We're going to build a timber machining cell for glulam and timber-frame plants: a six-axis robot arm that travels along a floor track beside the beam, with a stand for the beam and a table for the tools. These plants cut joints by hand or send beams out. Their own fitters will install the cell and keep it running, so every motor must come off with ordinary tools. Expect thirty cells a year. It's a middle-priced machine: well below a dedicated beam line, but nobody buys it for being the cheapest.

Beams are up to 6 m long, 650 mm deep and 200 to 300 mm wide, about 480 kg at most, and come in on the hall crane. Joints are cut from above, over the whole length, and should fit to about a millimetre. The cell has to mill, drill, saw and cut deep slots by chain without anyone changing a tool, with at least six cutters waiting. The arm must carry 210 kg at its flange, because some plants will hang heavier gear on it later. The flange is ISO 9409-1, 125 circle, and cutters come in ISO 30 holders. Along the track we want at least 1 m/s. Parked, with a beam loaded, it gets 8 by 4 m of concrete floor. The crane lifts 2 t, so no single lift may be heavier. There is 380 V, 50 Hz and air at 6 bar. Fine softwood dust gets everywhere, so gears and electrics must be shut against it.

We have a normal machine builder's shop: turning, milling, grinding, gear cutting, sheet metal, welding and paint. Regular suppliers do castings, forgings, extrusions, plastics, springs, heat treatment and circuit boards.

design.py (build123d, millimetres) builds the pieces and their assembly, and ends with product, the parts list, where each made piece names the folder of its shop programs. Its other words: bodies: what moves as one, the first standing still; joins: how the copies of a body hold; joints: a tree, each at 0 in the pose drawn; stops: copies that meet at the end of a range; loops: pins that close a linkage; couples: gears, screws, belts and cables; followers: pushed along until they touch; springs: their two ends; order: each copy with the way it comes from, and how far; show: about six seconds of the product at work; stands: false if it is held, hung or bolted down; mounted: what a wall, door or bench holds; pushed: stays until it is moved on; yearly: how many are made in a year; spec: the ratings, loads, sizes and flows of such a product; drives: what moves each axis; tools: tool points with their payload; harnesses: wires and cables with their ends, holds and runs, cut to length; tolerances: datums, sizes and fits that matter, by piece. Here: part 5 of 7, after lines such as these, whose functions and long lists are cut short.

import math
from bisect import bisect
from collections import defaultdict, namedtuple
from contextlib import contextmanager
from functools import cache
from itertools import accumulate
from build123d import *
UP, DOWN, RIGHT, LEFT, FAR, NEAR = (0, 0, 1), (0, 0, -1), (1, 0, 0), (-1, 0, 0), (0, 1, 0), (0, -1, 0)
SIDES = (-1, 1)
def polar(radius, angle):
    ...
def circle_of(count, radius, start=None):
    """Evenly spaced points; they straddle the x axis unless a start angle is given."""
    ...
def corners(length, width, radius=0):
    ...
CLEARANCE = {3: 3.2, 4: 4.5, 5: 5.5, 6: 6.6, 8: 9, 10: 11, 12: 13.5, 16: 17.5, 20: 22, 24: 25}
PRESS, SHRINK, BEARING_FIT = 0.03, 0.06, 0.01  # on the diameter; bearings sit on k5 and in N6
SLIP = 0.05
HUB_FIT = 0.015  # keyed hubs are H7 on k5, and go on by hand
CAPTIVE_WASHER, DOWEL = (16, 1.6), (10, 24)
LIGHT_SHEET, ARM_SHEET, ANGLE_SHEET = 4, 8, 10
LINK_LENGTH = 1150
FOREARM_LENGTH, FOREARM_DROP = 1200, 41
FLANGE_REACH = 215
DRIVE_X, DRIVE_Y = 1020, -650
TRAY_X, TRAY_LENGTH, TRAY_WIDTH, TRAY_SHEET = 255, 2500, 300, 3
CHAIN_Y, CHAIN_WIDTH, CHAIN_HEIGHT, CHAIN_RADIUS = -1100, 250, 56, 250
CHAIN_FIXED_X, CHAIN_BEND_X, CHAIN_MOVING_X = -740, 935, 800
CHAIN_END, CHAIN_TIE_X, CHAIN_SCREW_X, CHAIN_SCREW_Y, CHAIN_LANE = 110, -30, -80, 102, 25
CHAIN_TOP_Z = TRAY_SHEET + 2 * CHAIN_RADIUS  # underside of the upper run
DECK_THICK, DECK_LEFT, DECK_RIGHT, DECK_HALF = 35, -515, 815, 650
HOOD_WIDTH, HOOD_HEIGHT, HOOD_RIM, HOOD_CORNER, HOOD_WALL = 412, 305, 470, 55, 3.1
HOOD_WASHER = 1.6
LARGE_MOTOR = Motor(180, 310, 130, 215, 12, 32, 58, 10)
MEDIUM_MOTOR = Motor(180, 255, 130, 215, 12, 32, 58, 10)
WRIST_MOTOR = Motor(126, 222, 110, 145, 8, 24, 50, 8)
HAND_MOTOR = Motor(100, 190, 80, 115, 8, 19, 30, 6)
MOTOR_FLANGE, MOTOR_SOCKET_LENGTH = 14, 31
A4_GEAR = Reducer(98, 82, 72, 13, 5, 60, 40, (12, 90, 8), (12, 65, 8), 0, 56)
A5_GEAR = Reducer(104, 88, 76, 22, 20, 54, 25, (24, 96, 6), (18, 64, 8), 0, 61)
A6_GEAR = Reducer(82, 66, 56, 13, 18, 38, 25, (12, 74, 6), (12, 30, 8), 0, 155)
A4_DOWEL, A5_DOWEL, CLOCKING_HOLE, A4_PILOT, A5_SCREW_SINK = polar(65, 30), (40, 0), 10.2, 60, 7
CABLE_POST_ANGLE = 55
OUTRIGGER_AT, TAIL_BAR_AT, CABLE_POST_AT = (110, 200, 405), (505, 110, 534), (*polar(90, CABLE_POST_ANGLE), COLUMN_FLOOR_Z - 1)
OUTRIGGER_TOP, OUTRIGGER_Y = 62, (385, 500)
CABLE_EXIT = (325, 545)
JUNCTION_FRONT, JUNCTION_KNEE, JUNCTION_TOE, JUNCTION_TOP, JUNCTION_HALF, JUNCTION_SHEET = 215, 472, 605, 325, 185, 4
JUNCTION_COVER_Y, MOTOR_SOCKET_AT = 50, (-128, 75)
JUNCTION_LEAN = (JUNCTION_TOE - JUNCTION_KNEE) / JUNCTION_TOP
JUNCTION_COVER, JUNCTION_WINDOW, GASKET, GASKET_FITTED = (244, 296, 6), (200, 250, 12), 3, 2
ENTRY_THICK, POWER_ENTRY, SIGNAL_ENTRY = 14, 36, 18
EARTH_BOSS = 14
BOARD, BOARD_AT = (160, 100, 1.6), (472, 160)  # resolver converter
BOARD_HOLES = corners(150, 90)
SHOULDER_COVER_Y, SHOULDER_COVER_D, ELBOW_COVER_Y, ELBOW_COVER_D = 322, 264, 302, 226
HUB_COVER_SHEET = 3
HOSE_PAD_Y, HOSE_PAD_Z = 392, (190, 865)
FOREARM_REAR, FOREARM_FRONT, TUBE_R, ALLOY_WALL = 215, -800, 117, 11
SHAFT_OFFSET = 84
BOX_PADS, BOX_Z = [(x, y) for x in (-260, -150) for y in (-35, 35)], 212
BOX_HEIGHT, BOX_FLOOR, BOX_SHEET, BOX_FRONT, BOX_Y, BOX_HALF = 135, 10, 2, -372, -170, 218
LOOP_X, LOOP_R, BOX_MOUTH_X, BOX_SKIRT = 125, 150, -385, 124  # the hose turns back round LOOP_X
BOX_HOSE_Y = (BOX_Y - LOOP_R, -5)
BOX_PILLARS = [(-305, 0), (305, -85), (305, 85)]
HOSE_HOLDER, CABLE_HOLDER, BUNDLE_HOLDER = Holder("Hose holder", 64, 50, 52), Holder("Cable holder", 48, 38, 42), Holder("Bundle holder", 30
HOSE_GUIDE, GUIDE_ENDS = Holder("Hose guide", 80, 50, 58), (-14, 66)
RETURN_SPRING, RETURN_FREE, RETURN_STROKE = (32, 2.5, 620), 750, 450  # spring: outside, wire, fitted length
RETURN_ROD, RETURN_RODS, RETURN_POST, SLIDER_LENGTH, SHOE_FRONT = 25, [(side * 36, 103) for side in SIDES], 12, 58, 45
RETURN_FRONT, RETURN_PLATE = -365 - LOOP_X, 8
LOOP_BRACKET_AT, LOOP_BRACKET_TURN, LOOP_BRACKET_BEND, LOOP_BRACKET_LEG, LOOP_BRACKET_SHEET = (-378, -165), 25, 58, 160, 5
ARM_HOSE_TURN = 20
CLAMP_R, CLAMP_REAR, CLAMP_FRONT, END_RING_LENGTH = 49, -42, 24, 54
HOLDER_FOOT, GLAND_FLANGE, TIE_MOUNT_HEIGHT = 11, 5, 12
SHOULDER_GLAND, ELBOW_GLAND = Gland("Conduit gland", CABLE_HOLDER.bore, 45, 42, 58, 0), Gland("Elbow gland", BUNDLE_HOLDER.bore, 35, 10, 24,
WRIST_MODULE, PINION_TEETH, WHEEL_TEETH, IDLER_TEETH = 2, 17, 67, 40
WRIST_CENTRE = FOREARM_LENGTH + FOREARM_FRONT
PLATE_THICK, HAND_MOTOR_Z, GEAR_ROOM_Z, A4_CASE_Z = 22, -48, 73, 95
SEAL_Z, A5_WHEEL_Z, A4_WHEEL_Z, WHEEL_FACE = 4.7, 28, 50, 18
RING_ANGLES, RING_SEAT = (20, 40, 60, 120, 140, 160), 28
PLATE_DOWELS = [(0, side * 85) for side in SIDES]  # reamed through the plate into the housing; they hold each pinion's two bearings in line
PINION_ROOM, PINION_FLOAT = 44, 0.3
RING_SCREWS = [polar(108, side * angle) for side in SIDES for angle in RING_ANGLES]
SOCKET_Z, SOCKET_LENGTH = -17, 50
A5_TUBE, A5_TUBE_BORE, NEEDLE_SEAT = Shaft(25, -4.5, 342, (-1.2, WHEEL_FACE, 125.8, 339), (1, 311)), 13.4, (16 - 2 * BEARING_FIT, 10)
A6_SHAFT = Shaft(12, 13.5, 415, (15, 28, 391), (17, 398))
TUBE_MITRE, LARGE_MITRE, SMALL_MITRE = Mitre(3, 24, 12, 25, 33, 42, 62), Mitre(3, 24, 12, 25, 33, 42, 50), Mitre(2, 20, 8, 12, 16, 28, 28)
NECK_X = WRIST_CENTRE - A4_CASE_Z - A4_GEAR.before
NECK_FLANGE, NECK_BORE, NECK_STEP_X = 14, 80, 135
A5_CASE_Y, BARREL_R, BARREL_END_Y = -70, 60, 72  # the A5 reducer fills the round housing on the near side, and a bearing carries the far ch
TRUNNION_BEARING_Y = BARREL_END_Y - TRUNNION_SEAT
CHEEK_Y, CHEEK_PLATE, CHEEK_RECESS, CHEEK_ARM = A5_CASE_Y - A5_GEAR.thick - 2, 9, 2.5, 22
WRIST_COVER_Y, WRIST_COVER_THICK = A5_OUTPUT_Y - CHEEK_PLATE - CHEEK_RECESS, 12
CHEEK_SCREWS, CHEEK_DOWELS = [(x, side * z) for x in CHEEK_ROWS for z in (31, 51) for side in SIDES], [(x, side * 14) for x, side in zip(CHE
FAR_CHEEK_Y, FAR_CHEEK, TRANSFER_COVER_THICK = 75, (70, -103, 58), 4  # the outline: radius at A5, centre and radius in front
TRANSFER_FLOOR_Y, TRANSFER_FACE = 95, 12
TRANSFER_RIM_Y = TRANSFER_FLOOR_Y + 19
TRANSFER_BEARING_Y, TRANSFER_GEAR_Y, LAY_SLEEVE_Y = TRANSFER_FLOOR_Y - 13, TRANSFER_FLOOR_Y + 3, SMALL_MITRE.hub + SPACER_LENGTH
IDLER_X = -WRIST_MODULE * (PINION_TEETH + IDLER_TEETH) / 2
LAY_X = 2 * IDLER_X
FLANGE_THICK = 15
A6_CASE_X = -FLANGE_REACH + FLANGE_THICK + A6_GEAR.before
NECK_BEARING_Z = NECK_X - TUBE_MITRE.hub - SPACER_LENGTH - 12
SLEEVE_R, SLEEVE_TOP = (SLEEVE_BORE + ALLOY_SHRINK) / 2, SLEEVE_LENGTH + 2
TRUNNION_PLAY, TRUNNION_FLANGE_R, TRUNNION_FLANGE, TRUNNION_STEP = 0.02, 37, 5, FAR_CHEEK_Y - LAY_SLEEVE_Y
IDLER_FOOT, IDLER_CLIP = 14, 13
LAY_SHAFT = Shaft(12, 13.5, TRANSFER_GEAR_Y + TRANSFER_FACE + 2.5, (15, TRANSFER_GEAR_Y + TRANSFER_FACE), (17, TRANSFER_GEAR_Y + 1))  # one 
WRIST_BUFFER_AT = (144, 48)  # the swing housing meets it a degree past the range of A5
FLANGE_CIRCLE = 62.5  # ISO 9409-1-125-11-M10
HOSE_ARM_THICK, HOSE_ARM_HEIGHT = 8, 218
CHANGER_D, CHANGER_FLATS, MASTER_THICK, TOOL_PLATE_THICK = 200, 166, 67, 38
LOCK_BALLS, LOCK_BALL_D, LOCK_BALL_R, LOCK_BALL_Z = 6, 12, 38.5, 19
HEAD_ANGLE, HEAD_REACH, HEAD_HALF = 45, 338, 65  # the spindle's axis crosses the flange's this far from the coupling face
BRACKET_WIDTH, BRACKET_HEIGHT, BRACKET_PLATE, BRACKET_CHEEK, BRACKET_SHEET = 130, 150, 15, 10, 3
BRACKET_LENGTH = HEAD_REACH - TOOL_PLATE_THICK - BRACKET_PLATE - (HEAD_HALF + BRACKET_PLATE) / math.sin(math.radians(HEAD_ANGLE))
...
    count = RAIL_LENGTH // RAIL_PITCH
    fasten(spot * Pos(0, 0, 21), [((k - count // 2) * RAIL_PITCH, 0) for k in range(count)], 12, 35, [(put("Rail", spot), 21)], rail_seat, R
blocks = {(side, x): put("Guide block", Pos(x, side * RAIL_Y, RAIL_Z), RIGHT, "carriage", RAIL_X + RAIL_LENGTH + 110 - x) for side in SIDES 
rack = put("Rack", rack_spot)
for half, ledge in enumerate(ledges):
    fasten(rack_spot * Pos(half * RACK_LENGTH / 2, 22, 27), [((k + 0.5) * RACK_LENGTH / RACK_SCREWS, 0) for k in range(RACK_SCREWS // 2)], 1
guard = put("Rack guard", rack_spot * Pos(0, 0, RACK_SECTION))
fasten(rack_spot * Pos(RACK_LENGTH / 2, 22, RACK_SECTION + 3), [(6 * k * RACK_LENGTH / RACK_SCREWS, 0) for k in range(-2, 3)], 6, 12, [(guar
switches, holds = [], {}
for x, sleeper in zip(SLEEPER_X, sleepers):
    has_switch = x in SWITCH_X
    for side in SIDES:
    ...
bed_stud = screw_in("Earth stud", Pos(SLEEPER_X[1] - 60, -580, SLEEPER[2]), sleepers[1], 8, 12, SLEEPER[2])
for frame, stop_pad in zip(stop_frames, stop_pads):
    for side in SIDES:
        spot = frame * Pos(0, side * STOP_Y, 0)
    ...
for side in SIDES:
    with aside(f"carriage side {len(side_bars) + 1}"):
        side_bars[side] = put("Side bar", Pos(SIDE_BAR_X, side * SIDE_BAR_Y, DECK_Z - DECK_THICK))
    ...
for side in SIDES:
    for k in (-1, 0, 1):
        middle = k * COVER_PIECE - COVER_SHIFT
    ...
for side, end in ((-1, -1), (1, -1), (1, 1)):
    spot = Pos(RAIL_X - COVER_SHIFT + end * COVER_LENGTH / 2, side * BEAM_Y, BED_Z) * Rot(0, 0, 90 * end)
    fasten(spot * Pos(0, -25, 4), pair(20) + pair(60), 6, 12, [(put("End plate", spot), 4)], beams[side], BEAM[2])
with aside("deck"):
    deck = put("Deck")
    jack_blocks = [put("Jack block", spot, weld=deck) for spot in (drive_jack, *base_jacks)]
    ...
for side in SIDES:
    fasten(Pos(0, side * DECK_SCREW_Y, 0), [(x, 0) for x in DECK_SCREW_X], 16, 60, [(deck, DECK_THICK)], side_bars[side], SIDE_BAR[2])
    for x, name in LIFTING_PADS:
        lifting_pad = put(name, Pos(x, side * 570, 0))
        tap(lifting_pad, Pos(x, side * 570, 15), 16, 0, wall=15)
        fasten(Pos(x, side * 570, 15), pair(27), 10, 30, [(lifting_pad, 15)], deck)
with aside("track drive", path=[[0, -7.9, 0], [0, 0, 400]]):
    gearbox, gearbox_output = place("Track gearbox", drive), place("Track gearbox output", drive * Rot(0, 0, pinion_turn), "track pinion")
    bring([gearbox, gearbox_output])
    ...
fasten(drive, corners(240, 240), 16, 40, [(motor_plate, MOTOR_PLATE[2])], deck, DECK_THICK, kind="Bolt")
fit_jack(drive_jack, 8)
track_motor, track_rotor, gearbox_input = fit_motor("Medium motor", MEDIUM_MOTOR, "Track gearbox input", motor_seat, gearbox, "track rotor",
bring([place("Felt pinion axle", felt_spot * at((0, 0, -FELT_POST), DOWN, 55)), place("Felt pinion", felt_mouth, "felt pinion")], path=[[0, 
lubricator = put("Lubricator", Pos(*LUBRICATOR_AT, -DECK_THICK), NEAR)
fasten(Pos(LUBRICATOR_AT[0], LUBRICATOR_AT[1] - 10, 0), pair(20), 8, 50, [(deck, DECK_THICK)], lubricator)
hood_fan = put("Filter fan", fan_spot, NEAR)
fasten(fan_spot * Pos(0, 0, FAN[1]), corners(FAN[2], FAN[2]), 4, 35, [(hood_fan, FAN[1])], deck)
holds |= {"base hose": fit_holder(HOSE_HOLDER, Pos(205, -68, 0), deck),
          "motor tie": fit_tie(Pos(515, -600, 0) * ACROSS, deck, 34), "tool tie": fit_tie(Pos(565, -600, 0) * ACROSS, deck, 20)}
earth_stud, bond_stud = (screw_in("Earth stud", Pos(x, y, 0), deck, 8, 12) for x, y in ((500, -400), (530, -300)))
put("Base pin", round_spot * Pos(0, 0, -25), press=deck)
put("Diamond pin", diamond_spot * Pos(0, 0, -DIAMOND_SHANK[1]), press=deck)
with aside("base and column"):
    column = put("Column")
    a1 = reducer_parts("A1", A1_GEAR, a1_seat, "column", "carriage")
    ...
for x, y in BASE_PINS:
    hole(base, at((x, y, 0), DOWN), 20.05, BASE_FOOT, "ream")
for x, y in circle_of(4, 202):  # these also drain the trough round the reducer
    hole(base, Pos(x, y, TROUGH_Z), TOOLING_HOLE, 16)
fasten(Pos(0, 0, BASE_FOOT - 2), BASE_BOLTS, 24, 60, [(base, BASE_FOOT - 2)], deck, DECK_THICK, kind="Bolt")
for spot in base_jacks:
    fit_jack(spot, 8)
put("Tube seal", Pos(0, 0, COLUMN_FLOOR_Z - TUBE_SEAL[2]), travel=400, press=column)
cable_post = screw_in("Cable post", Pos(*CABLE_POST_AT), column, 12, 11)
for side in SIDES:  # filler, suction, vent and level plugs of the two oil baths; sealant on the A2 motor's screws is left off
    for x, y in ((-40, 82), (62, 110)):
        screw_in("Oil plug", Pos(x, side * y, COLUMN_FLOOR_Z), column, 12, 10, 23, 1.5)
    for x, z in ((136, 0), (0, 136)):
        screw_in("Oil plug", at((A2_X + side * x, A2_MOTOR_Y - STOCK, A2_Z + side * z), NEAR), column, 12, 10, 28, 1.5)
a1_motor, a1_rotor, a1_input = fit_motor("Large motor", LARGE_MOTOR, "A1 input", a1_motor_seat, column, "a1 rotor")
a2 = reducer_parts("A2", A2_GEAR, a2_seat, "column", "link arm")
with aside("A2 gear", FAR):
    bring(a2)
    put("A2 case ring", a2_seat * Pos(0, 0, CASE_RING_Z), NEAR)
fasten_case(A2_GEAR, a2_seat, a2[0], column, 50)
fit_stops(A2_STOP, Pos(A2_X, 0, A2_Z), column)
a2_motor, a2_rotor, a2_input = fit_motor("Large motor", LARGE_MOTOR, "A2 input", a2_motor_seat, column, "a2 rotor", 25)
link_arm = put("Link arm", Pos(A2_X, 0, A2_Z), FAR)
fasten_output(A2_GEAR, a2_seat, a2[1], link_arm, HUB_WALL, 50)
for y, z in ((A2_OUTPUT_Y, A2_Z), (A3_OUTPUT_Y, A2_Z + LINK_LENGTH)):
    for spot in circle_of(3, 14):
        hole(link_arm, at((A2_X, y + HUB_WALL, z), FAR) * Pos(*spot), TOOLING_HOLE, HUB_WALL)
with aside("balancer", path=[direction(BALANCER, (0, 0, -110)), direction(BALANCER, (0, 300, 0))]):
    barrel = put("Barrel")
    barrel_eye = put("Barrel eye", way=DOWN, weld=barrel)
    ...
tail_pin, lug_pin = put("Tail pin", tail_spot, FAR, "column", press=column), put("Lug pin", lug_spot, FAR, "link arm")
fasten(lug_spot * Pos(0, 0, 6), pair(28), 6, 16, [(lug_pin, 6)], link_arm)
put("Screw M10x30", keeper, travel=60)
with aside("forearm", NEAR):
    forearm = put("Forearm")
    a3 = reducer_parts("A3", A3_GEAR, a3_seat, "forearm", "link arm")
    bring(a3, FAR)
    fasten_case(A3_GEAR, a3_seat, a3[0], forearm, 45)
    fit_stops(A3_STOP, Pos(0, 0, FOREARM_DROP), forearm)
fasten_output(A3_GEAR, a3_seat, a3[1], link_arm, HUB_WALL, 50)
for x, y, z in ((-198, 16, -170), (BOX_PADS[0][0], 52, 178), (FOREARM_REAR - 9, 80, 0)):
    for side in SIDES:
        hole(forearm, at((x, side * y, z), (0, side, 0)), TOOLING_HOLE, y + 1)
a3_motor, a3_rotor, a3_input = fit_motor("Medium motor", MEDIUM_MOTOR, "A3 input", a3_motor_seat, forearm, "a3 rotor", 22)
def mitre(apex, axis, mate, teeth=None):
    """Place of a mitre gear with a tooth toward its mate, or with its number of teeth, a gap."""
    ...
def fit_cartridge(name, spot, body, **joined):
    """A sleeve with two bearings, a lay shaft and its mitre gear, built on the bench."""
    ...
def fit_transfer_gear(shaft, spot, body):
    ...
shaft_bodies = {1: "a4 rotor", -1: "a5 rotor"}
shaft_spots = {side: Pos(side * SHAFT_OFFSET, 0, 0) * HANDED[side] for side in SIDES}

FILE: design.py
with aside("wrist"):
    gear_housing = put("Gear housing")
    front_bearings = {side: fit_bearing("6003", shaft_spots[side] * Pos(0, 0, GEAR_ROOM_Z), DOWN, "forearm", body) for side, body in shaft_bodies.items()}
    a4_seat = at((0, 0, A4_CASE_Z), DOWN)
    a4, a4_input = reducer_parts("A4", A4_GEAR, a4_seat, "forearm", "wrist"), place("A4 input", a4_seat, "a4 input")
    a4_dowel = a4_seat * Pos(*A4_DOWEL, -A4_GEAR.before)
    with aside("A4 gear"):
        bring([*a4, a4_input])
        fit_dowel(a4_dowel * OVER, a4[1])
    fasten_case(A4_GEAR, a4_seat, a4[0], gear_housing, 25)
    fit_plug(at((0, TUBE_R, A4_WHEEL_Z), FAR), gear_housing, 46)
    fit_plug(at((-TUBE_R, 0, A4_WHEEL_Z + WHEEL_FACE / 2), LEFT), gear_housing, TUBE_R - SHAFT_OFFSET - PINION_ROOM / 2 + 1)
    for spot in PLATE_DOWELS:
        fit_dowel(at((*spot, PLATE_THICK), DOWN), gear_housing, "ream blind")
    put("A4 wheel", Pos(0, 0, A4_WHEEL_Z), DOWN, "a4 input", press=a4_input)
    screw_ring = put("Screw ring", Pos(0, 0, A4_CASE_Z))
    work_on("wrist", WRIST)
    centre, lay = (0, 0, 0), (LAY_X, 0, 0)
    with aside("wrist body", LEFT):
        wrist_body = put("Wrist body")
        with aside("neck shafts", RIGHT):
            neck = at((NECK_X, 0, 0), LEFT)
            sleeve = put("Bearing sleeve", neck)
            neck_bearings = [fit_bearing("6005", neck * Pos(0, 0, z), way, "wrist", "a5 tube") for z, way in ((0, RIGHT), (NECK_BEARING_Z, LEFT))]
            tube_spot, a6_spot = at((WRIST_CENTRE - A5_WHEEL_Z, 0, 0), LEFT, 180), mitre(centre, RIGHT, NEAR)
            with aside("A5 tube", RIGHT):
                a5_tube = put("A5 tube", tube_spot, RIGHT, "a5 tube")
                put("Needle bearing", tube_spot * Pos(0, 0, A5_TUBE.end - NEEDLE_SEAT[1]), LEFT, "a5 tube", press=a5_tube)
                clip_shaft(A5_TUBE, tube_spot, 2, RIGHT, "a5 tube")
            seat_bearings(neck_bearings, sleeve, a5_tube)
            put("Tube spacer", at((TUBE_MITRE.hub, 0, 0), RIGHT), LEFT, "a5 tube")
            fit_key(A5_TUBE, tube_spot, 1, "a5 tube")
            tube_mitre = put("Tube mitre gear", mitre(centre, RIGHT, DOWN), LEFT, "a5 tube")
            clip_shaft(A5_TUBE, tube_spot, 3, LEFT, "a5 tube")
            with aside("A6 shaft", LEFT, travel=A6_SHAFT.end):
                a6_shaft = put("A6 shaft", a6_spot, LEFT, "a6 rotor")
                clip_shaft(A6_SHAFT, a6_spot, 1, LEFT, "a6 rotor")
                fit_key(A6_SHAFT, a6_spot, 0, "a6 rotor")
                shaft_mitre = put("Small mitre gear", a6_spot, LEFT, "a6 rotor")
                clip_shaft(A6_SHAFT, a6_spot, 0, LEFT, "a6 rotor")
        JOINS.append([sleeve, wrist_body, "press"])
    for side in SIDES:
        screw_in("Wrist buffer", at((WRIST_BUFFER_AT[0], 0, side * WRIST_BUFFER_AT[1]), (0, 0, side)), wrist_body, 6, 6, 9)
    work_on("wrist", STACK)
    hole(wrist_body, a4_dowel, CLOCKING_HOLE, NECK_FLANGE)
    fasten_output(A4_GEAR, a4_seat, a4[1], wrist_body, NECK_FLANGE, 25, kind="Washer screw", beside=outward)
    zero_hole(screw_ring, Pos(0, 80.5, A4_CASE_Z + 72))
    zero_hole(wrist_body, Pos(0, 66, A4_CASE_Z + A4_GEAR.before + NECK_FLANGE))
    work_on("wrist", WRIST)
    cross_spot, lay_spot = mitre(centre, FAR, RIGHT, SMALL_MITRE.teeth), mitre(lay, FAR, LEFT, SMALL_MITRE.teeth)
    a5_seat, a5_spot = at((0, A5_CASE_Y, 0), FAR), mitre(centre, NEAR, RIGHT, LARGE_MITRE.teeth)
    a5_dowel = a5_seat * Pos(*A5_DOWEL, -A5_GEAR.before)
    trunnion_bearing = fit_bearing("6009", at((0, TRUNNION_BEARING_Y, 0), FAR), FAR, "wrist", "swing")
    JOINS.append([trunnion_bearing[0], wrist_body, "press"])
    put("Trunnion seal", at((0, BARREL_END_Y, 0), NEAR), FAR, press=wrist_body)
    work_on("swing")
    idler_spot = at((IDLER_X, TRANSFER_FLOOR_Y, 0), FAR)
    with aside("swing housing", LEFT):
        swing = put("Swing housing")
        idler_pin = put("Idler pin", idler_spot, FAR, press=swing)
        for x, z in CHEEK_DOWELS:
            fit_dowel(at((x, CHEEK_Y, z), NEAR), swing, "ream blind")
        _, lay_mitre = fit_cartridge("Lay sleeve", lay_spot, "lay shaft", press=swing)
    trunnion, cross_mitre = fit_cartridge("Trunnion", cross_spot, "cross shaft")
    fasten(at((0, LAY_SLEEVE_Y + SLEEVE_TOP, 0), FAR), [polar(31, angle) for angle in (-105, -35, 35, 105)], 4, 12, [(trunnion, TRUNNION_FLANGE)], swing)
    with aside("A5 gear", NEAR):
        a5, a5_input = reducer_parts("A5", A5_GEAR, a5_seat, "wrist", "swing"), place("A5 input", a5_spot * at((0, 0, -A5_CASE_Y), DOWN), "a5 input")
        bring([*a5, a5_input])
        fit_dowel(a5_dowel * OVER, a5[1])
        a5_mitre = put("Large mitre gear", a5_spot, FAR, "a5 input")
        fit_clip(LARGE_MITRE.bore, a5_spot * at((0, 0, LARGE_MITRE.front), DOWN), FAR, "a5 input")
    fasten_case(A5_GEAR, a5_seat, a5[0], wrist_body, 25, sunk=A5_SCREW_SINK)
    swing_cheek = put("Swing cheek", way=NEAR)
    hole(swing_cheek, a5_dowel, CLOCKING_HOLE, CHEEK_PLATE)
    for x, z in CHEEK_DOWELS:
        hole(swing_cheek, at((x, CHEEK_Y, z), FAR), DOWEL[0] + HUB_FIT, CHEEK_ARM, "ream")
    fasten_output(A5_GEAR, a5_seat, a5[1], swing_cheek, CHEEK_PLATE, 25, kind="Washer screw")
    fasten(at((0, CHEEK_Y - 11, 0), NEAR), CHEEK_SCREWS, 10, 30, [(swing_cheek, 11)], swing, sunk=CHEEK_ARM - 11)
    wrist_cover = put("Wrist cover", at((0, WRIST_COVER_Y, 0), NEAR), NEAR)
    fasten(at((0, WRIST_COVER_Y - 5, 0), NEAR), circle_of(3, 87, 0), 4, 12, [(wrist_cover, 5)], swing_cheek, sunk=WRIST_COVER_THICK - 5)
    cross_gear, lay_gear = fit_transfer_gear(LAY_SHAFT, cross_spot, "cross shaft"), fit_transfer_gear(LAY_SHAFT, lay_spot, "lay shaft")
    with aside("idler", FAR):
        idler = put("Idler", at((IDLER_X, TRANSFER_GEAR_Y, 0), FAR, ((180 - 180 / SMALL_MITRE.teeth) * PINION_TEETH + 180) / IDLER_TEETH), FAR, "idler")
        seat_bearings([fit_bearing("6001", idler_spot * Pos(0, 0, IDLER_CLIP - 8), FAR, "idler", "swing")], idler, idler_pin)
    fit_clip(12, idler_spot * Pos(0, 0, IDLER_CLIP), FAR, "swing")
    transfer_cover = put("Transfer cover", at((0, TRANSFER_RIM_Y, 0), FAR), FAR)
    fasten(at((0, TRANSFER_RIM_Y + TRANSFER_COVER_THICK, 0), FAR), [(x, side * y) for x, y in ((46, 30), (-24, 52), (LAY_X - 8, 42)) for side in SIDES], 4, 12, [(transfer_cover, TRANSFER_COVER_THICK)], swing)
    for side in SIDES:
        fit_plug(at((0, 10, side * 64), (0, 0, side)), wrist_body, 22)
        fit_plug(at((0, TRANSFER_FLOOR_Y + 4.5, side * FAR_CHEEK[0]), (0, 0, side)), swing, 30)
        fit_plug(Rot(side * 60, 0, 0) * at((A6_CASE_X + 25, -85, 0), NEAR), swing, 28)
    zero_hole(wrist_body, Rot(0, 30, 0) * Pos(0, A5_CASE_Y + 7, A5_GEAR.flange))
    zero_hole(swing_cheek, Rot(0, 30, 0) * Pos(0, WRIST_COVER_Y + 8, A5_GEAR.flange - 1.5))
    a6_seat, hand_spot = at((A6_CASE_X, 0, 0), RIGHT), mitre(lay, LEFT, UP)
    with aside("A6 gear", LEFT):
        a6, a6_input = reducer_parts("A6", A6_GEAR, a6_seat, "swing", "hand"), place("A6 input", a6_seat, "a6 input")
        bring([*a6, a6_input])
        a6_mitre = put("Small mitre gear", hand_spot, RIGHT, "a6 input")
        fit_clip(SMALL_MITRE.bore, hand_spot * at((0, 0, SMALL_MITRE.front), DOWN), RIGHT, "a6 input")
    fasten_case(A6_GEAR, a6_seat, a6[0], swing, 25)
    tool_flange = put("Tool flange", at((FLANGE_THICK - FLANGE_REACH, 0, 0), LEFT), LEFT, "hand")
    fasten_output(A6_GEAR, a6_seat, a6[1], tool_flange, 7, 20)
    zero_hole(swing, Pos(A6_CASE_X + 10, 0, 85))
    zero_hole(tool_flange, Pos(9 - FLANGE_REACH, 0, 80))
    clip_shaft(A5_TUBE, tube_spot, 1, RIGHT, "a5 tube")
    fit_key(A5_TUBE, tube_spot, 0, "a5 tube")
    work_on("forearm", STACK)
    pinions = {side: put("A4 pinion" if side > 0 else "A5 pinion", shaft_spots[side], DOWN, body) for side, body in shaft_bodies.items()}
    work_on("forearm", WRIST)
    put("A5 wheel", tube_spot, RIGHT, "a5 tube")
    clip_shaft(A5_TUBE, tube_spot, 0, RIGHT, "a5 tube")
    clip_shaft(A6_SHAFT, a6_spot, 2, RIGHT, "a6 rotor")
    fit_key(A6_SHAFT, a6_spot, 1, "a6 rotor")
    work_on("forearm", STACK)
    seat = at((0, 0, HAND_MOTOR_Z), DOWN, 90)
    hand_coupling = put("Hand coupling", seat * at((0, 0, -6), DOWN), DOWN, "a6 rotor")
    tap(hand_coupling, seat * at((-19, 0, -44), LEFT), 6, 10, wall=14)
    put("Set screw", seat * at((-10 - (A6_SHAFT.d + BEARING_FIT) / 2, 0, -44), LEFT), direction(seat, LEFT), "a6 rotor", 20)
    with aside("wrist plate", DOWN):
        wrist_plate = put("Wrist plate")
        for spot in PLATE_DOWELS:
            hole(wrist_plate, at((*spot, -5), DOWN), DOWEL[0] + HUB_FIT, PLATE_THICK + 5, "ream")
        for side, body in shaft_bodies.items():
            put("Shaft seal", shaft_spots[side] * Pos(0, 0, SEAL_Z), press=wrist_plate)
            seat_bearings([fit_bearing("6003", shaft_spots[side] * Pos(0, 0, PLATE_THICK - 10), UP, "forearm", body)], wrist_plate, pinions[side])
            seat_bearings([front_bearings[side]], gear_housing, pinions[side])
    fasten(at((0, 0, -5), DOWN), circle_of(4, 86), 6, 40, [(wrist_plate, PLATE_THICK + 5)], gear_housing)
    a6_motor, a6_rotor = put_motor("Hand motor", HAND_MOTOR, seat, "a6 rotor")
    fasten_motor(a6_motor, HAND_MOTOR, seat, wrist_plate, None)
    screw_in("Set screw", seat * at((-19.5, 0, -20), LEFT), hand_coupling, 6, 10, 11)
    port = seat * at((-68, 0, -20), LEFT)  # the key reaches this set screw, which sets the A6 shaft's mesh, through a plugged hole
    screw_in("Taper plug", port, wrist_plate, 12, 10, pitch=1.5)
    hole(wrist_plate, port, 8, 47)
fasten(Pos(0, 0, A4_CASE_Z + RING_SEAT), RING_SCREWS, 8, 140, [(screw_ring, RING_SEAT), (gear_housing, A4_CASE_Z - PLATE_THICK), (wrist_plate, PLATE_THICK)], forearm, beside=outward)
wrist_motors, rear_z = {}, FOREARM_FRONT - FOREARM_REAR
for side, body in shaft_bodies.items():
    seat = at((side * SHAFT_OFFSET, 0, rear_z), DOWN, 90)
    with aside(f"{body} shaft", DOWN, travel=FOREARM_LENGTH):
        front = at((side * SHAFT_OFFSET, 0, SOCKET_Z), DOWN)
        socket = put("Shaft socket", front, body=body)
        shaft = put("Connecting shaft", front * Pos(0, 0, SOCKET_LENGTH), DOWN, body, press=socket)
        coupling = put("Shaft coupling", seat * Pos(0, 0, -76), DOWN, body, press=shaft)
        wrist_motors[side] = put_motor("Wrist motor", WRIST_MOTOR, seat, body)
        JOINS.append([coupling, wrist_motors[side][1], "press"])
        screw_in("Set screw", seat * at((-22, 0, -28), LEFT), coupling, 6, 10, 11)
    fasten_motor(wrist_motors[side][0], WRIST_MOTOR, seat, forearm, 18)

# Junction box with the resolver converter
work_on("carriage", CARRIAGE)
slope = junction_slope().location
with aside("junction box", path=[[150, 0, 0], [0, 0, 80], [250, 0, 0], [0, 0, 900]]):
    junction_box = put("Junction box")
    bulkhead = put("Junction bulkhead", way=LEFT, weld=junction_box)
    box_sides = [put(name, at((0, y, 0), NEAR), way, weld=[junction_box, bulkhead]) for name, y, way in (("Junction side", JUNCTION_SHEET - JUNCTION_HALF, NEAR), ("Board wall", JUNCTION_HALF, FAR))]
    bond_boss = put("Earth boss", at((530, -JUNCTION_HALF, 90), NEAR), NEAR, weld=box_sides[0])
    box_stud = screw_in("Earth stud", at((530, -JUNCTION_HALF - EARTH_BOSS, 90), NEAR), bond_boss, 8, 12, EARTH_BOSS)
    holds |= {"motor entry": fit_entry("Power entry", POWER_ENTRY, -40, 118, bulkhead), "resolver entry": fit_entry("Signal entry", SIGNAL_ENTRY, 45, 100, bulkhead),
              "tool entry": fit_entry("Signal entry", SIGNAL_ENTRY, -72, 72, bulkhead)}
    board_wall = at((BOARD_AT[0], JUNCTION_HALF - JUNCTION_SHEET, BOARD_AT[1]), NEAR, math.degrees(math.atan(JUNCTION_LEAN)) - 90)
    window = Vector(point(board_wall.inverse() * slope, (JUNCTION_COVER_Y, 0, 0)))

    def by_window(x, y):
        return tuple(2 * (window - Vector(x, y)))

    standoffs = [screw_in("Board standoff", board_wall * Pos(x, y, 0), box_sides[1], 3, 4, JUNCTION_SHEET, beside=by_window(x, y)) for x, y, _ in BOARD_HOLES]
    board = place("Resolver board", board_wall * Pos(0, 0, 10))
    bring([board], path=[[0, -100, 0], direction(slope, (0, 0, 300))])
    for spot, standoff in zip(BOARD_HOLES, standoffs):
        fasten(board_wall * Pos(0, 0, 10 + BOARD[2]), [spot], 3, 6, [(board, BOARD[2])], standoff, beside=by_window)
fasten(Pos(JUNCTION_TOE - 55, JUNCTION_COVER_Y, JUNCTION_SHEET), pair(y=70), 10, 20, [(junction_box, JUNCTION_SHEET)], deck, kind="Bolt", beside=lambda x, y: (120, 0, 360))
motor_socket = put("Motor socket", slope * Pos(*MOTOR_SOCKET_AT), direction(slope))
fasten(slope * Pos(*MOTOR_SOCKET_AT, 6), corners(32, 108), 4, 10, [(motor_socket, 6)], junction_box, JUNCTION_SHEET)
data_socket, spindle_socket = (screw_in("Round socket", slope * Pos(x, -25, 0), junction_box, 20, 12, JUNCTION_SHEET, 1.5) for x in (-104, -150))
sensor_socket = screw_in("Sensor socket", slope * Pos(-104, -70, 0), junction_box, 12, 12, JUNCTION_SHEET, 1)
air_bulkheads = [screw_in("Air bulkhead", slope * Pos(x, -70, 0), junction_box, 12, 12, JUNCTION_SHEET, 1) for x in (-132, -158)]

# Energy chain
chain_bracket = put("Chain bracket", Pos(CHAIN_MOVING_X + CHAIN_SCREW_X, -850, 0))
fasten(Pos(CHAIN_MOVING_X + CHAIN_SCREW_X, -788, 8), pair(30), 12, 30, [(chain_bracket, 8)], deck, DECK_THICK)
work_on("ground", Location())
stud_spots = [Pos(CHAIN_FIXED_X + CHAIN_SCREW_X, CHAIN_Y + side * CHAIN_SCREW_Y, TRAY_SHEET) for side in SIDES]

with aside("tray", NEAR):
    tray = put("Chain tray", Pos(TRAY_X, CHAIN_Y, 0))
    for spot in stud_spots:
        hole(tray, spot, 6, TRAY_SHEET)
        put("Clinch stud", spot * Pos(0, 0, -TRAY_SHEET), DOWN, travel=25, press=tray)
chain_ends = [place("Chain end", Pos(x, CHAIN_Y, z), body) for x, z, body in ((CHAIN_FIXED_X, TRAY_SHEET, "ground"), (CHAIN_MOVING_X, CHAIN_TOP_Z, "carriage"))]
chain = place("Energy chain", Pos(CHAIN_BEND_X, CHAIN_Y, TRAY_SHEET))
bring([chain, *chain_ends], path=[[0, 0, 30], [0, -400, 0]])
for spot in stud_spots:
    hole(chain_ends[0], spot * Pos(0, 0, 7), 8, 7)
    put("Nut M6", spot * Pos(0, 0, 7))
fasten(WHERE[chain_ends[1]] * Pos(CHAIN_SCREW_X, 0, 7), pair(y=CHAIN_SCREW_Y), 6, 16, [(chain_ends[1], 7)], chain_bracket, ARM_SHEET)

# Holders for the motor harness and the tool hose
work_on("column", COLUMN)
outrigger = put("Outrigger", Pos(*OUTRIGGER_AT), FAR)
fasten(Pos(*OUTRIGGER_AT) * at((0, 8, 14), FAR), pair(18), 10, 20, [(outrigger, 8)], column, kind="Bolt")
for name, holder, y in zip(("side cables", "side hose"), (CABLE_HOLDER, HOSE_HOLDER), OUTRIGGER_Y):
    holds[name] = fit_holder(holder, Pos(OUTRIGGER_AT[0], y, OUTRIGGER_AT[2] + OUTRIGGER_TOP), outrigger, 8)
under_tail = at(TAIL_BAR_AT, DOWN)
tail_bar = put("Tail bar", under_tail, DOWN, travel=40)
fasten(under_tail * Pos(0, 0, 8), pair(y=11), 8, 16, [(tail_bar, 8)], column)
holds["tail hose"] = fit_holder(HOSE_HOLDER, under_tail * Pos(88, 0, 8) * ACROSS, tail_bar, 8)
work_on("link arm", LINK)
for name, z in zip(("lower hose", "upper hose"), HOSE_PAD_Z):
    holds[name] = fit_holder(HOSE_HOLDER, at((0, HOSE_PAD_Y, z), FAR, 90), link_arm)
for name, y, z, d, turn, entry in (("Shoulder cover", SHOULDER_COVER_Y, 0, SHOULDER_COVER_D, 125, SHOULDER_GLAND), ("Elbow cover", ELBOW_COVER_Y, LINK_LENGTH, ELBOW_COVER_D, 0, ELBOW_GLAND)):
    spot = at((0, y, z), FAR, turn)
    with aside(name.lower(), FAR):
        cover, face = put(name, spot), spot * at((0, 0, HUB_COVER_SHEET), UP, -90)
        fitting = put(entry.name, face * Pos(-entry.offset, 0), FAR)
        fasten_with_nuts(face * Pos(-18 - entry.offset, 0, GLAND_FLANGE), pair(y=38), 5, 16, [(fitting, GLAND_FLANGE), (cover, HUB_COVER_SHEET)])
    fasten(face, circle_of(4, d / 2 - 9), 5, 10, [(cover, HUB_COVER_SHEET)], link_arm)
    spot = WHERE[fitting] * Rot(0, entry.slant, 0)
    holds[name.split()[0].lower()] = {"by": fitting, "at": point(spot, (0, 0, entry.grip)), "along": direction(spot)}
work_on("forearm", FOREARM)
box_spot = Pos(0, BOX_Y, BOX_Z)
with aside("box floor"):
    box_floor = put("Box floor", box_spot)
    holds["arm cables"] = fit_holder(BUNDLE_HOLDER, at((-322, 10, BOX_Z), DOWN, 90), box_floor, BOX_FLOOR)
    holds["arm hose"] = fit_holder(HOSE_HOLDER, at((-425, 52, BOX_Z), DOWN, 90 - ARM_HOSE_TURN), box_floor, BOX_FLOOR)
    spot = Pos(*LOOP_BRACKET_AT, BOX_Z) * Rot(0, 0, LOOP_BRACKET_TURN)
    loop_bracket = put("Loop bracket", spot, DOWN)
    fasten(spot * at((6, 38, -LOOP_BRACKET_SHEET), DOWN), pair(24), 6, 12, [(loop_bracket, LOOP_BRACKET_SHEET)], box_floor, BOX_FLOOR)
    holds["loop hose"] = fit_holder(CABLE_HOLDER, spot * Rot(LOOP_BRACKET_BEND, 0, 0) * at((0, 22 - LOOP_BRACKET_LEG, -LOOP_BRACKET_SHEET), DOWN, 90), loop_bracket, LOOP_BRACKET_SHEET, nuts=True)
    inlet_spot, outlet_spot = (Pos(BOX_MOUTH_X, y, BOX_Z + BOX_FLOOR) for y in BOX_HOSE_Y)
    holds["box inlet"] = fit_holder(HOSE_HOLDER, inlet_spot, box_floor, BOX_FLOOR)
fasten(Pos(0, 0, BOX_Z + BOX_FLOOR), BOX_PADS, 10, 30, [(box_floor, BOX_FLOOR)], forearm, kind="Bolt")
hose_guide = put("Hose guide", outlet_spot)
fasten(outlet_spot * Pos(sum(GUIDE_ENDS) / 2, -HOSE_GUIDE.screws, HOLDER_FOOT), pair(28), 6, 20, [(hose_guide, HOLDER_FOOT)], box_floor, BOX_FLOOR)
loop_spot = box_spot * Pos(LOOP_X, 0, BOX_FLOOR)
with aside("hose return"):
    return_frame, hose_slider = place("Return frame", loop_spot), place("Hose slider", loop_spot, "hose slider")
    bring([return_frame, hose_slider])
    return_springs = [put("Return spring", loop_spot * at((RETURN_FRONT, y, z), RIGHT), LEFT, travel=RETURN_FREE) for y, z in RETURN_RODS]
    spot = loop_spot * Plane(origin=(RETURN_FRONT, 0, 0), x_dir=NEAR, z_dir=LEFT).location
    return_post = put("Return post", spot, LEFT)
    fasten(spot * Pos(0, 0, RETURN_PLATE), [*RETURN_RODS, (0, 14)], 8, 20, [(return_post, RETURN_PLATE)], return_frame)
for x in (-330, -20):
    fasten(loop_spot * Pos(x, 0, 4), pair(y=16), 6, 12, [(return_frame, 4)], box_floor, BOX_FLOOR, beside=lambda x, y: (0, 8 * y, 0))

# Changer and heads
work_on("hand", FLANGE)
flange_holes = circle_of(12, FLANGE_CIRCLE, 0)
pin_spot = Pos(*flange_holes[0])
hole(tool_flange, pin_spot, 10, FLANGE_THICK + 3, "ream")
for x, y in flange_holes[2::2]:
    tap(tool_flange, Pos(x, y, 0), 10, 0, wall=FLANGE_THICK + 3)
put("Flange pin", pin_spot * Pos(0, 0, -12), press=tool_flange)
hose_arm = put("Hose arm", Rot(0, 0, -90))
master = place("Changer master", Pos(0, 0, HOSE_ARM_THICK))
locking_balls = [place("Locking ball", Rot(0, 0, (k + 0.5) * 360 / LOCK_BALLS) * Pos(LOCK_BALL_R, 0, HOSE_ARM_THICK + MASTER_THICK + LOCK_BALL_Z)) for k in range(LOCK_BALLS)]
bring([master, *locking_balls])
hole(hose_arm, pin_spot * Pos(0, 0, HOSE_ARM_THICK), 10.5, HOSE_ARM_THICK)
hole(master, pin_spot * at((0, 0, HOSE_ARM_THICK), DOWN), 10.02, 12)
fasten(Pos(0, 0, 46), flange_holes[1::2], 10, 60, [(master, 46 - HOSE_ARM_THICK), (hose_arm, HOSE_ARM_THICK)], tool_flange, FLANGE_THICK + 3, MASTER_THICK + HOSE_ARM_THICK - 46)
spot = at((HOSE_ARM_HEIGHT, 0, -56), RIGHT)
wrist_clamp = place("Wrist clamp", spot)
bring([wrist_clamp, place("Clamp end ring", spot)], RIGHT)
fasten_with_nuts(spot * Pos(0, 0, HOLDER_FOOT), pair(y=HOSE_HOLDER.screws + 9), 6, 30, [(wrist_clamp, HOLDER_FOOT), (hose_arm, HOSE_ARM_THICK)])
holds["wrist hose"] = {"by": wrist_clamp, "at": point(WHERE[wrist_clamp], ((CLAMP_REAR + CLAMP_FRONT) / 2, 0, HOSE_HOLDER.height)), "along": direction(FLANGE)}
heads = []


def build_head(motor_name, motor_parts, rotor_body=None):
    """Welds a bracket, and screws a motor and a changer plate to it; the bench's frame is the coupling face."""
    root = TOOL_PLATE_THICK + BRACKET_PLATE
    flange = put("Bracket flange", Pos(0, 0, TOOL_PLATE_THICK))
    cheeks = [put("Bracket cheek", at((0, y, root), NEAR), weld=flange) for y in (BRACKET_CHEEK - BRACKET_WIDTH / 2, BRACKET_WIDTH / 2)]
    put("Bracket web", at((BRACKET_HEIGHT / 2 - BRACKET_CHEEK, 0, root), RIGHT), RIGHT, weld=[flange, *cheeks])
    sole_spot = SPINDLE_ON_HEAD * at((-HEAD_HALF, 0, SOLE_Z), LEFT)
    sole = put("Bracket sole", sole_spot, weld=cheeks)
    motor, parts = place(motor_name, SPINDLE_ON_HEAD), [place(name, SPINDLE_ON_HEAD * spot, rotor_body) for name, spot in motor_parts]
    bring([motor, *parts], direction(SPINDLE_ON_HEAD, RIGHT))
    fasten(sole_spot * Pos(15, 0, BRACKET_PLATE), corners(80, 72), 8, 30, [(sole, BRACKET_PLATE)], motor)
    plate = put("Changer plate", way=DOWN)
    fasten(at((0, 0, 12), DOWN), circle_of(4, FLANGE_CIRCLE), 10, 40, [(plate, TOOL_PLATE_THICK - 12)], flange, BRACKET_PLATE, 12)
    back = at((-BRACKET_HEIGHT / 2, 0, root + (BRACKET_LENGTH + BRACKET_HEIGHT / 2) / 2), LEFT)
    cover = put("Bracket cover", back, LEFT)  # shuts the leads and terminals off from the chips
    for cheek, side in zip(cheeks, SIDES):
        fasten(back * Pos(0, side * (BRACKET_WIDTH - BRACKET_CHEEK) / 2, BRACKET_SHEET), pair(90), 4, 12, [(cover, BRACKET_SHEET)], cheek)
    for x in DOCK_X:
        hole(motor, SPINDLE_ON_HEAD * at((HEAD_HALF, DOCK_PIN_Y, x + DOCK_PLATE / 2 - PARKED_X), RIGHT), DOCK_PIN[0] + 2 * SLIP, DOCK_PIN[1] / 2 + 1)
    heads.append((plate, motor))
    return plate, motor, *parts


def fit_tool(gauge, way, body=None, **words):
    holder = place("Tool holder", gauge, body)
    bring([holder, place("Cutter", gauge * Pos(0, 0, 20), body)], way, **words)
    return holder


def drawn_back(catches, stroke):
    """Catches that air moves along their own x while a tool or head goes in."""
    return {catch: direction(WHERE[catch], (stroke, 0, 0)) for catch in catches}


def build_spindle_head(body=None):
    nose = Pos(0, 0, SPINDLE_NOSE)
    plate, motor, shaft, *jaws = build_head("Spindle", [("Spindle shaft", Location()), *(("Drawbar jaw", nose * Rot(0, 0, 90 * k)) for k in range(4))], body)
    fit_tool(SPINDLE_ON_HEAD * nose, direction(SPINDLE_ON_HEAD), body, aside=drawn_back(jaws, 2))
    return plate, motor, shaft


work_on("hand", FLANGE * Pos(0, 0, HOSE_ARM_THICK + MASTER_THICK))
with aside("milling head", aside=drawn_back(locking_balls, -6)):
    _, spindle, spindle_shaft = build_spindle_head("spindle")

# Beam stand
work_on("ground", Pos(STAND_X, STAND_Y, 0))
feet, legs, top_rails, rail_z = [], {}, {}, STAND_TOP - TUBE / 2
for side in SIDES:
    y = side * STAND_HALF
    for x in STAND_LEG_X:
        feet.append(put("Foot", Pos(x, y, 0)))
        legs[side, x] = put("Stand leg", Pos(x, y, (STAND_TOP - TUBE + FOOT_THICK) / 2) * UPRIGHT, weld=feet[-1])
    for a, b in zip(STAND_LEG_X, STAND_LEG_X[1:]):
        put("Stand outer rail" if a * b else "Stand inner rail", Pos((a + b) / 2, y, LOW_RAIL_Z), (0, side, 0), travel=100, weld=[legs[side, a], legs[side, b]])
    top_rails[side] = put("Stand top rail", Pos(0, y, rail_z), weld=[legs[side, x] for x in STAND_LEG_X])
    for end in SIDES:
        put("Tube cap", at((end * (STAND_LEG_X[-1] + TUBE / 2), y, rail_z), (end, 0, 0)), (end, 0, 0), weld=top_rails[side])
for x in STAND_LEG_X:
    put("Stand rung", Pos(x, 0, LOW_RAIL_Z) * ACROSS, weld=[legs[side, x] for side in SIDES])
rungs = {x: put("Stand bearer", Pos(x, 0, rail_z) * ACROSS, weld=top_rails.values()) for x in (k * STAND_LEG_X[-1] / 2 for k in range(-2, 3))}
near_face, far_face = (TIMBER_Y - STAND_Y + side * TIMBER_WIDTH / 2 for side in SIDES)
for k in range(LOCATOR_COUNT):
    spot = Pos((k - (LOCATOR_COUNT - 1) / 2) * LOCATOR_PITCH, near_face, STAND_TOP)
    locator = put("Locator", spot, weld=top_rails[-1])
    put("Locator gusset", spot * at((-5, -10, 10), RIGHT), weld=locator)
put("Timber", Pos(0, TIMBER_Y - STAND_Y, STAND_TOP))
for x, rung in rungs.items():
    spot = Pos(x, far_face + CLAMP_GAP, STAND_TOP) * HANDED[-1]
    with aside(f"clamp on {rung}"):
        clamp = put("Timber clamp", spot)
        for side in SIDES:
            put("Clamp gusset", spot * at((side * 26 - ARM_SHEET / 2, -ANGLE_SHEET, ANGLE_SHEET), RIGHT), weld=clamp)
    for k in range(-5, 4):
        tap(rung, spot * Pos(0, -CLAMP_BOLTS[0] - k * CLAMP_PITCH, 0), 12, 0, wall=BEARER_TUBE[2])
    fasten(spot * Pos(0, 0, ANGLE_SHEET), [(0, -y) for y in CLAMP_BOLTS], 12, 25, [(clamp, ANGLE_SHEET)], rung, BEARER_TUBE[2])
    tap(clamp, spot * at((0, -ANGLE_SHEET, 95), NEAR), 12, 10, wall=ANGLE_SHEET)
    put("Thrust pad", spot * at((0, CLAMP_GAP - 10, 95), NEAR))
    put("Screw M12x45", spot * at((0, CLAMP_GAP - 47, 95), NEAR), FAR)

# Tool table
work_on("ground", Pos(TABLE_X, TABLE_Y, 0))
legs, top_z = {}, TABLE_TOP + TABLE_PLATE[2]
for x, y, _ in corners(*TABLE_LEGS):
    feet.append(put("Foot", Pos(x, y, 0)))
    legs[x, y] = put("Table leg", Pos(x, y, (TABLE_TOP + FOOT_THICK) / 2) * UPRIGHT, weld=feet[-1])
for z in (LOW_RAIL_Z, TABLE_TOP - TUBE / 2):
    for side in SIDES:
        put("Table long rail", Pos(side * TABLE_LEGS[0] / 2, 0, z) * ACROSS, weld=[leg for (x, y), leg in legs.items() if x * side > 0])
        put("Table short rail", Pos(0, side * TABLE_LEGS[1] / 2, z), weld=[leg for (x, y), leg in legs.items() if y * side > 0])
table_top = put("Table top", Pos(0, 0, TABLE_TOP), weld=legs.values())
docks = []
for y in DOCK_Y:
    docks.append([put("Dock cradle", at((x, y, top_z), RIGHT, -90), weld=table_top) for x in DOCK_X])
    put("Dock web", at(((sum(DOCK_X) + DOCK_PLATE) / 2, y + 70, top_z + 45), NEAR), weld=docks[-1])
    for x, cradle in zip(DOCK_X, docks[-1]):
        mouth = Pos(x + DOCK_PLATE / 2, y + DOCK_PIN_Y, DOCK_AXIS_Z - HEAD_HALF)
        hole(cradle, mouth, DOCK_PIN[0], DOCK_PIN[1] / 2, "ream blind")
        put("Dock pin", mouth, press=cradle)
for k in range(FORK_COUNT):
    spot = Pos(-TABLE_PLATE[0] / 2 - FORK_REACH, (k - (FORK_COUNT - 1) / 2) * FORK_PITCH, top_z)
    fork = put("Tool fork", spot)
    fasten(spot * Pos(58, 0, 10), pair(y=11), 6, 16, [(fork, 10)], table_top, TABLE_PLATE[2])
    if k:  # the first fork stays free for the cutter in the spindle
        JOINS.append([fit_tool(spot * at((0, 0, 28), DOWN), LEFT, travel=60), fork, "snap"])
parked = [Plane(origin=(TABLE_X + PARKED_X, TABLE_Y + y, DOCK_AXIS_Z), x_dir=DOWN, z_dir=RIGHT).location * SPINDLE_ON_HEAD.inverse() for y in DOCK_Y]
lift, forward = direction(SPINDLE_ON_HEAD, LEFT), direction(SPINDLE_ON_HEAD)
work_on("ground", parked[1])  # the first dock stays free for the milling head
with aside("saw head", lift):
    _, motor, arbor = build_head("Saw motor", [("Saw arbor", Location())])
    blade_spot = SPINDLE_ON_HEAD * Pos(0, 0, SAW_Z)
    put("Saw blade", blade_spot, forward)
    saw_flange, outer_face = put("Saw flange", blade_spot * Pos(0, 0, SAW_THICK), forward), blade_spot * Pos(0, 0, SAW_THICK + SAW_FLANGE_THICK)
    for x, y in SAW_PINS:
        hole(saw_flange, outer_face * Pos(x, y, 0), 10.2, SAW_FLANGE_THICK)
    tap(arbor, outer_face * Pos(0, 0, -7), 16, 33)
    put("Bolt M16x40", outer_face, forward)
work_on("ground", parked[2])
with aside("chainsaw head", lift):
    bar_spot = SPINDLE_ON_HEAD * at((SAW_BAR_X, 0, SAW_BAR_FROM), RIGHT)
    _, motor = build_head("Chainsaw motor", [])
    saw_bar = put("Chainsaw bar", bar_spot, direction(bar_spot))
    fasten(bar_spot * Pos(44, 0, 6), pair(y=10), 8, 20, [(saw_bar, 6)], motor)
JOINS += [[motor, cradle, "rests"] for (_, motor), dock in zip(heads[1:], docks[1:]) for cradle in dock]

# The lids go on once the harnesses are in
work_on("forearm", FOREARM)
with aside("box lid"):
    box_lid = put("Box lid", box_spot * Pos(0, 0, BOX_HEIGHT))
    pillars = [put("Box pillar", box_spot * Pos(x, y, BOX_FLOOR), DOWN, weld=box_lid) for x, y in BOX_PILLARS]
for (x, y), pillar in zip(BOX_PILLARS, pillars):
    fasten(box_spot * at((x, y, 0), DOWN), [(0, 0)], 8, 25, [(box_floor, BOX_FLOOR)], pillar)
work_on("carriage", CARRIAGE)
spot = slope * Pos(JUNCTION_COVER_Y, 0, 0)
gasket, junction_cover = put("Cover gasket", spot, direction(slope)), put("Junction cover", spot * Pos(0, 0, GASKET_FITTED), direction(slope))
for x, y, _ in corners(222, 220):
    hole(gasket, spot * Pos(x, y, GASKET), CLEARANCE[4], GASKET)
    hole(junction_cover, spot * Pos(x, y, GASKET_FITTED + JUNCTION_SHEET), CLEARANCE[4], JUNCTION_SHEET)
    tap(junction_box, spot * Pos(x, y, 0), 4, 0, wall=JUNCTION_SHEET)
    bring([place("Screw M4x10", spot * Pos(x, y, GASKET_FITTED + JUNCTION_SHEET))], path=[direction(slope, move) for move in ((0, 0, 12), (0, 200, 300))])
spot = Pos(DRIVE_X, DRIVE_Y, 0)
hood = put("Hood", spot)
for x, y, *_ in corners(HOOD_RIM - 50, HOOD_RIM - 50):
    washer = put("Hood washer", spot * Pos(x, y, HOOD_WALL), travel=10)
    fasten(spot * Pos(0, 0, HOOD_WALL + HOOD_WASHER), [(x, y)], 6, 16, [(washer, HOOD_WASHER), (hood, HOOD_WALL)], deck)

# ---------------------------------------------------------------- wiring
# The cabinet stands apart: 380 V, 50 Hz, 30 kVA. Each rail has its breaker there. Stop buttons and the fence's door brake the drives and
# open their contactors, and the brakes close. The limit switches mark the track's end zones, home among them: there the safety board allows
# 250 mm/s, which the buffers take, and makes the same stop if the carriage is faster. Bed, deck and junction box have earth studs, and each
# motor an earth core. The cables that pass A1 are of the grade for 360 degrees of twist a metre.
#   600 V DC link, seven servo amplifiers   A1, A2: 20 A; A3, track: 15 A; A4, A5: 8.5 A; A6: 4.5 A. Motor cables, by the motor socket; the track's runs direct.
#                                           At its axis's top speed no motor induces more than 385 V of the 424 that the link gives
#   24 V brake outputs, 1 A each            two cores of each motor cable
#   24 V logic, 2 A                         resolver converter by the data cable; the hood's fan; limit switches, tool sensors, spindle encoder and head code by their M12 cables
#   7 V, 8 kHz from the converter           six resolver cables; the track's resolver goes to its amplifier
#   380 V spindle inverter, 7.5 kW, 13 A    spindle socket, tool hose, changer contacts, head lead
#   Air, 6 bar                              one hose frees the changer, the other the drawbar; springs lock both, and the valves are in the cabinet

RESOLVER_CABLE, SPINDLE_CABLE, SENSOR_CABLE, DATA_CABLE = (f"{cores} screened robot cable" for cores in ("6x0.14", "4x2.5", "12x0.14", "4x0.25"))
SERVO_LOAD = {LARGE_MOTOR: (20, 6, 14), MEDIUM_MOTOR: (15, 4, 12.5), WRIST_MOTOR: (8.5, 1.5, 9.5), HAND_MOTOR: (4.5, 0.75, 8)}  # amps, mm2, cable across
ARM_SERVOS = {"A1": (a1_motor, LARGE_MOTOR), "A2": (a2_motor, LARGE_MOTOR), "A3": (a3_motor, MEDIUM_MOTOR),
              "A4": (wrist_motors[1][0], WRIST_MOTOR), "A5": (wrist_motors[-1][0], WRIST_MOTOR), "A6": (a6_motor, HAND_MOTOR)}
DATA_CORES = [("+24V", "brown", 0.5), ("GND", "blue", 0.5), ("RS485_A", "white", 0.05), ("RS485_B", "black", 0.05)]
# Every head's motor has the first five, a spindle also the next four; the last three end in the changer
SENSOR_CORES = [(net, colour, 0.2) for net, colour in zip(
    ("TOOL_24V", "TOOL_0V", "STANDSTILL", "PTC1", "PTC2", "TOOL_CLAMPED", "ENCODER_A", "ENCODER_B", "ENCODER_INDEX", "HEAD_CODE", "HEAD_LOCKED", "HEAD_FREE"),
    ("brown", "blue", "white", "green", "pink", "yellow", "black", "grey", "red", "violet", "grey-pink", "red-blue"))]
MOTOR_CONTACTS = [(10 * column, 7.2 * (row - 5.5), -16) for row in range(12) for column in (-1, 0, 1)]  # two rows a module: the phases, then earth and brake


def phases(name, amps):
    return [(f"{name}_U", "black", amps), (f"{name}_V", "brown", amps), (f"{name}_W", "grey", amps), ("PE", "green-yellow", 0)]


def resolver_cores(k):
    return [(net, colour, 0.05) for net, colour in zip(("EXC_P", "EXC_N", f"SIN{k}", "VMID", f"COS{k}", "VMID"), ("white", "brown", "green", "yellow", "grey", "pink"))]


def cable(kind, start, end, cores, first_pins=(1, 1)):
    return {"kind": kind, "from": start, "to": end, "cores": [[net, *(str(pin + k) for pin in first_pins), colour, amps] for k, (net, colour, amps) in enumerate(cores)]}


def servo_cable(axis, motor, start, end, first_pins=(1, 1)):
    amps, section, d = SERVO_LOAD[motor]
    brake = [(f"{axis}_BRAKE", "red 0.75 mm2", 1), (f"{axis}_BRAKE_0V", "blue 0.75 mm2", 1)]
    return cable(f"4x{section}+2x0.75 screened robot cable", start, end, phases(axis, amps) + brake, first_pins) | {"d": d}


def hose(start, end):
    return {"kind": "PU hose 6x4", "d": 6, "from": start, "to": end}


def end_on(copy, by, spot, out=UP, **ways):
    """A cable end, in the coordinates of the piece that it goes to."""
    return {"on": copy, "by": by, "at": point(WHERE[copy], spot), **{word: direction(WHERE[copy], way) for word, way in {"out": out, **ways}.items()}}


def open_end(spot, out):
    return {"by": "open", "at": list(spot), "out": list(out)}


def way_at(frame, spot, along, **held):
    """A breakout, or with tie=copy a cable tie."""
    return {**held, "at": point(frame, spot), "along": direction(frame, tuple(Vector(along).normalized()))}


def led(frame, *spots):
    return [point(frame, spot) for spot in spots]


def servo_plugs(axis, stator, motor):
    """The A6 motor is plugged on the bench, before it goes into the forearm."""
    turned, out, early = (MOTOR_SOCKET_LENGTH, UP, {"after": stator}) if motor is HAND_MOTOR else (0, DOWN, {})
    return {f"{axis} {use}": end_on(stator, f"{size} 6", (x, y, z + turned), out) | {"keyed": f"{use} insert, marked {axis}", **early}
            for use, (size, _, x, y, z) in zip(("power", "resolver"), motor_sockets(motor))}


def to_servo(start, axis, *spots):
    return [run(start, *spots, f"{axis} {use}") for use in ("power", "resolver")]


def run(*way, **words):
    """Ends, holds and points in turn; each stretch gets its cut length."""
    names, via = [stop for stop in way if isinstance(stop, str)], []
    for stop in way:
        via.append(stop)
        if stop in names[:-1]:
            via.append(CUT_LENGTHS.get((stop, names[names.index(stop) + 1]), 0))
    return {"via": via, **words}

CUT_LENGTHS = {
    ("motor insert", "motor entry"): 205, ("motor entry", "base cables"): 205, ("resolver entry", "base cables"): 195, ("base cables", "post"): 640, ("board fan", "resolver entry"): 225,
    ("data insert", "board fan"): 235, ("board fan", "converter"): 120, **{("board fan", f"{axis} input"): 108 for axis in ARM_SERVOS},
    ("spindle insert", "socket fan"): 125, ("sensor insert", "socket fan"): 120, ("release insert", "socket fan"): 130, ("drawbar insert", "socket fan"): 140,
    ("socket fan", "tool entry"): 70, ("tool entry", "base hose"): 190, ("track tie", "hood fan"): 230, ("post", "A1 power"): 128, ("post", "A2 power"): 545, ("post", "A2 resolver"): 515,
    ("post", "side cables"): 845, ("elbow", "arm cables"): 765, ("arm cables", "fan"): 94, ("fan", "A4 power"): 675, ("fan", "A4 resolver"): 695,
    ("fan", "A6 power"): 545, ("fan", "A6 resolver"): 555,
    ("base hose", "tail hose"): 1750, ("tail hose", "side hose"): 715,
    ("side hose", "lower hose"): 855, ("lower hose", "upper hose"): 675, ("upper hose", "arm hose"): 1085, ("box inlet", "wrist hose"): 2465,
    ("wrist hose", "module"): 440, ("cabinet", "motor in"): 120, ("cabinet", "tool in"): 120, ("cabinet", "track in"): 120, ("motor in", "motor out"): 2655,
    ("tool in", "tool out"): 2655, ("track in", "track out"): 2655, ("post", "A1 resolver"): 160, ("motor tie", "motor plug"): 725,
    ("motor tie", "earth"): 200, ("tool tie", "tool fan"): 390, ("tool fan", "data plug"): 250, ("tool fan", "spindle plug"): 205, ("tool fan", "sensor plug"): 235,
    ("tool fan", "release plug"): 230, ("tool fan", "drawbar plug"): 210, ("track out", "track tie"): 535, ("track tie", "track fan"): 320,
    ("track fan", "Track power"): 175, ("track fan", "Track resolver"): 180, ("pump", "axle"): 195, ("switch", "switch tie"): 185, ("switch tie", "cabinet"): 500,
    ("motor", "contacts"): 270, ("side cables", "shoulder"): 600, ("shoulder", "elbow"): 1255, ("fan", "lower fan"): 315, ("lower fan", "A3 power"): 295,
    ("lower fan", "A3 resolver"): 315, ("lower fan", "A5 power"): 615, ("lower fan", "A5 resolver"): 600, ("motor out", "motor tie"): 765, ("tool out", "tool tie"): 650,
    ("arm hose", "loop hose"): 288, ("loop hose", "box inlet"): 665, ("source", "part"): 135,
}

ARM_HARNESS = {
    "name": "Arm", "after": "@box floor",
    "ends": {"motor insert": end_on(motor_socket, "spring", (0, 0, -16), DOWN) | {"pins": {str(pin): point(WHERE[motor_socket], spot) for pin, spot in enumerate(MOTOR_CONTACTS, 1)}, "amps": 25},
             "data insert": end_on(data_socket, "solder", (0, 0, -12), DOWN), "converter": {"board": board, "ref": "J7"},
             **{f"{axis} input": {"board": board, "ref": f"J{axis[1]}", "keyed": f"marked {axis}"} for axis in ARM_SERVOS},
             **{name: plug for axis, (stator, motor) in ARM_SERVOS.items() for name, plug in servo_plugs(axis, stator, motor).items()}},
    "holds": {**{name: holds[name] for name in ("motor entry", "resolver entry", "side cables", "shoulder", "elbow", "arm cables")},
              "board fan": way_at(CARRIAGE, (440, 60, 205), FAR), "base cables": way_at(CARRIAGE, (190, 30, 65), LEFT),
              "post": way_at(COLUMN, (*polar(60, CABLE_POST_ANGLE), 445), UP, tie=cable_post),
              "fan": way_at(FOREARM, (-305, -80, BOX_Z - BUNDLE_HOLDER.height), (1, -2, 0)), "lower fan": way_at(FOREARM, (-250, -150, -90), (1, 0, -1))},
    "runs": [run("motor insert", "motor entry", "base cables", cover="sleeve"),
             run("data insert", "board fan"), run("board fan", "converter"), *[run("board fan", f"{axis} input") for axis in ARM_SERVOS],
             run("board fan", *led(CARRIAGE, (452, 5, 190), (455, 15, 140)), "resolver entry", "base cables", cover="sleeve"),
             run("base cables", *led(CARRIAGE, (60, 40, 70), (0, 36, 180), (0, 38, 350)), "post", cover="sleeve"),
             *to_servo("post", "A1"), *to_servo("post", "A2", *led(COLUMN, (-70, 55, 560), (-260, -30, 560))),
             run("post", *led(COLUMN, (80, 120, 550), (250, 135, 545), (CABLE_EXIT[0], 180, CABLE_EXIT[1]), (370, 300, 520), (260, 385, 505)), "side cables", cover="conduit 36"),
             run("side cables", *led(COLUMN, (-120, 420, 520)), "shoulder", cover="conduit 36"),
             run("shoulder", *led(LINK, (-70, 275, 130), (0, 290, 600), (0, 235, 940), (0, 250, 1045)), "elbow", cover="sleeve"),
             run("elbow", *led(FOREARM, (-20, 385, 35), (-115, 425, 115), (-240, 360, 180), (-312, 190, 178)), "arm cables", "fan", cover="spiral"),  # a conduit would not last in so short a loop
             *to_servo("fan", "A4", *led(FOREARM, (-200, -160, 170), (90, -130, 165))),
             *to_servo("fan", "A6", *led(FOREARM, (-245, -160, 120), (-250, -115, 40), (-400, -60, 20))),
             run("fan", *led(FOREARM, (-280, -165, 70)), "lower fan", cover="sleeve"),
             *to_servo("lower fan", "A3"), *to_servo("lower fan", "A5", *led(FOREARM, (-100, -145, -165), (60, -135, -135)))],
    "cables": [cable(DATA_CABLE, "data insert", "converter", DATA_CORES),
               *[servo_cable(axis, motor, "motor insert", f"{axis} power", (6 * k + 1, 1)) for k, (axis, (_, motor)) in enumerate(ARM_SERVOS.items())],
               *[cable(RESOLVER_CABLE, f"{axis} input", f"{axis} resolver", resolver_cores(axis[1])) for axis in ARM_SERVOS]],
}
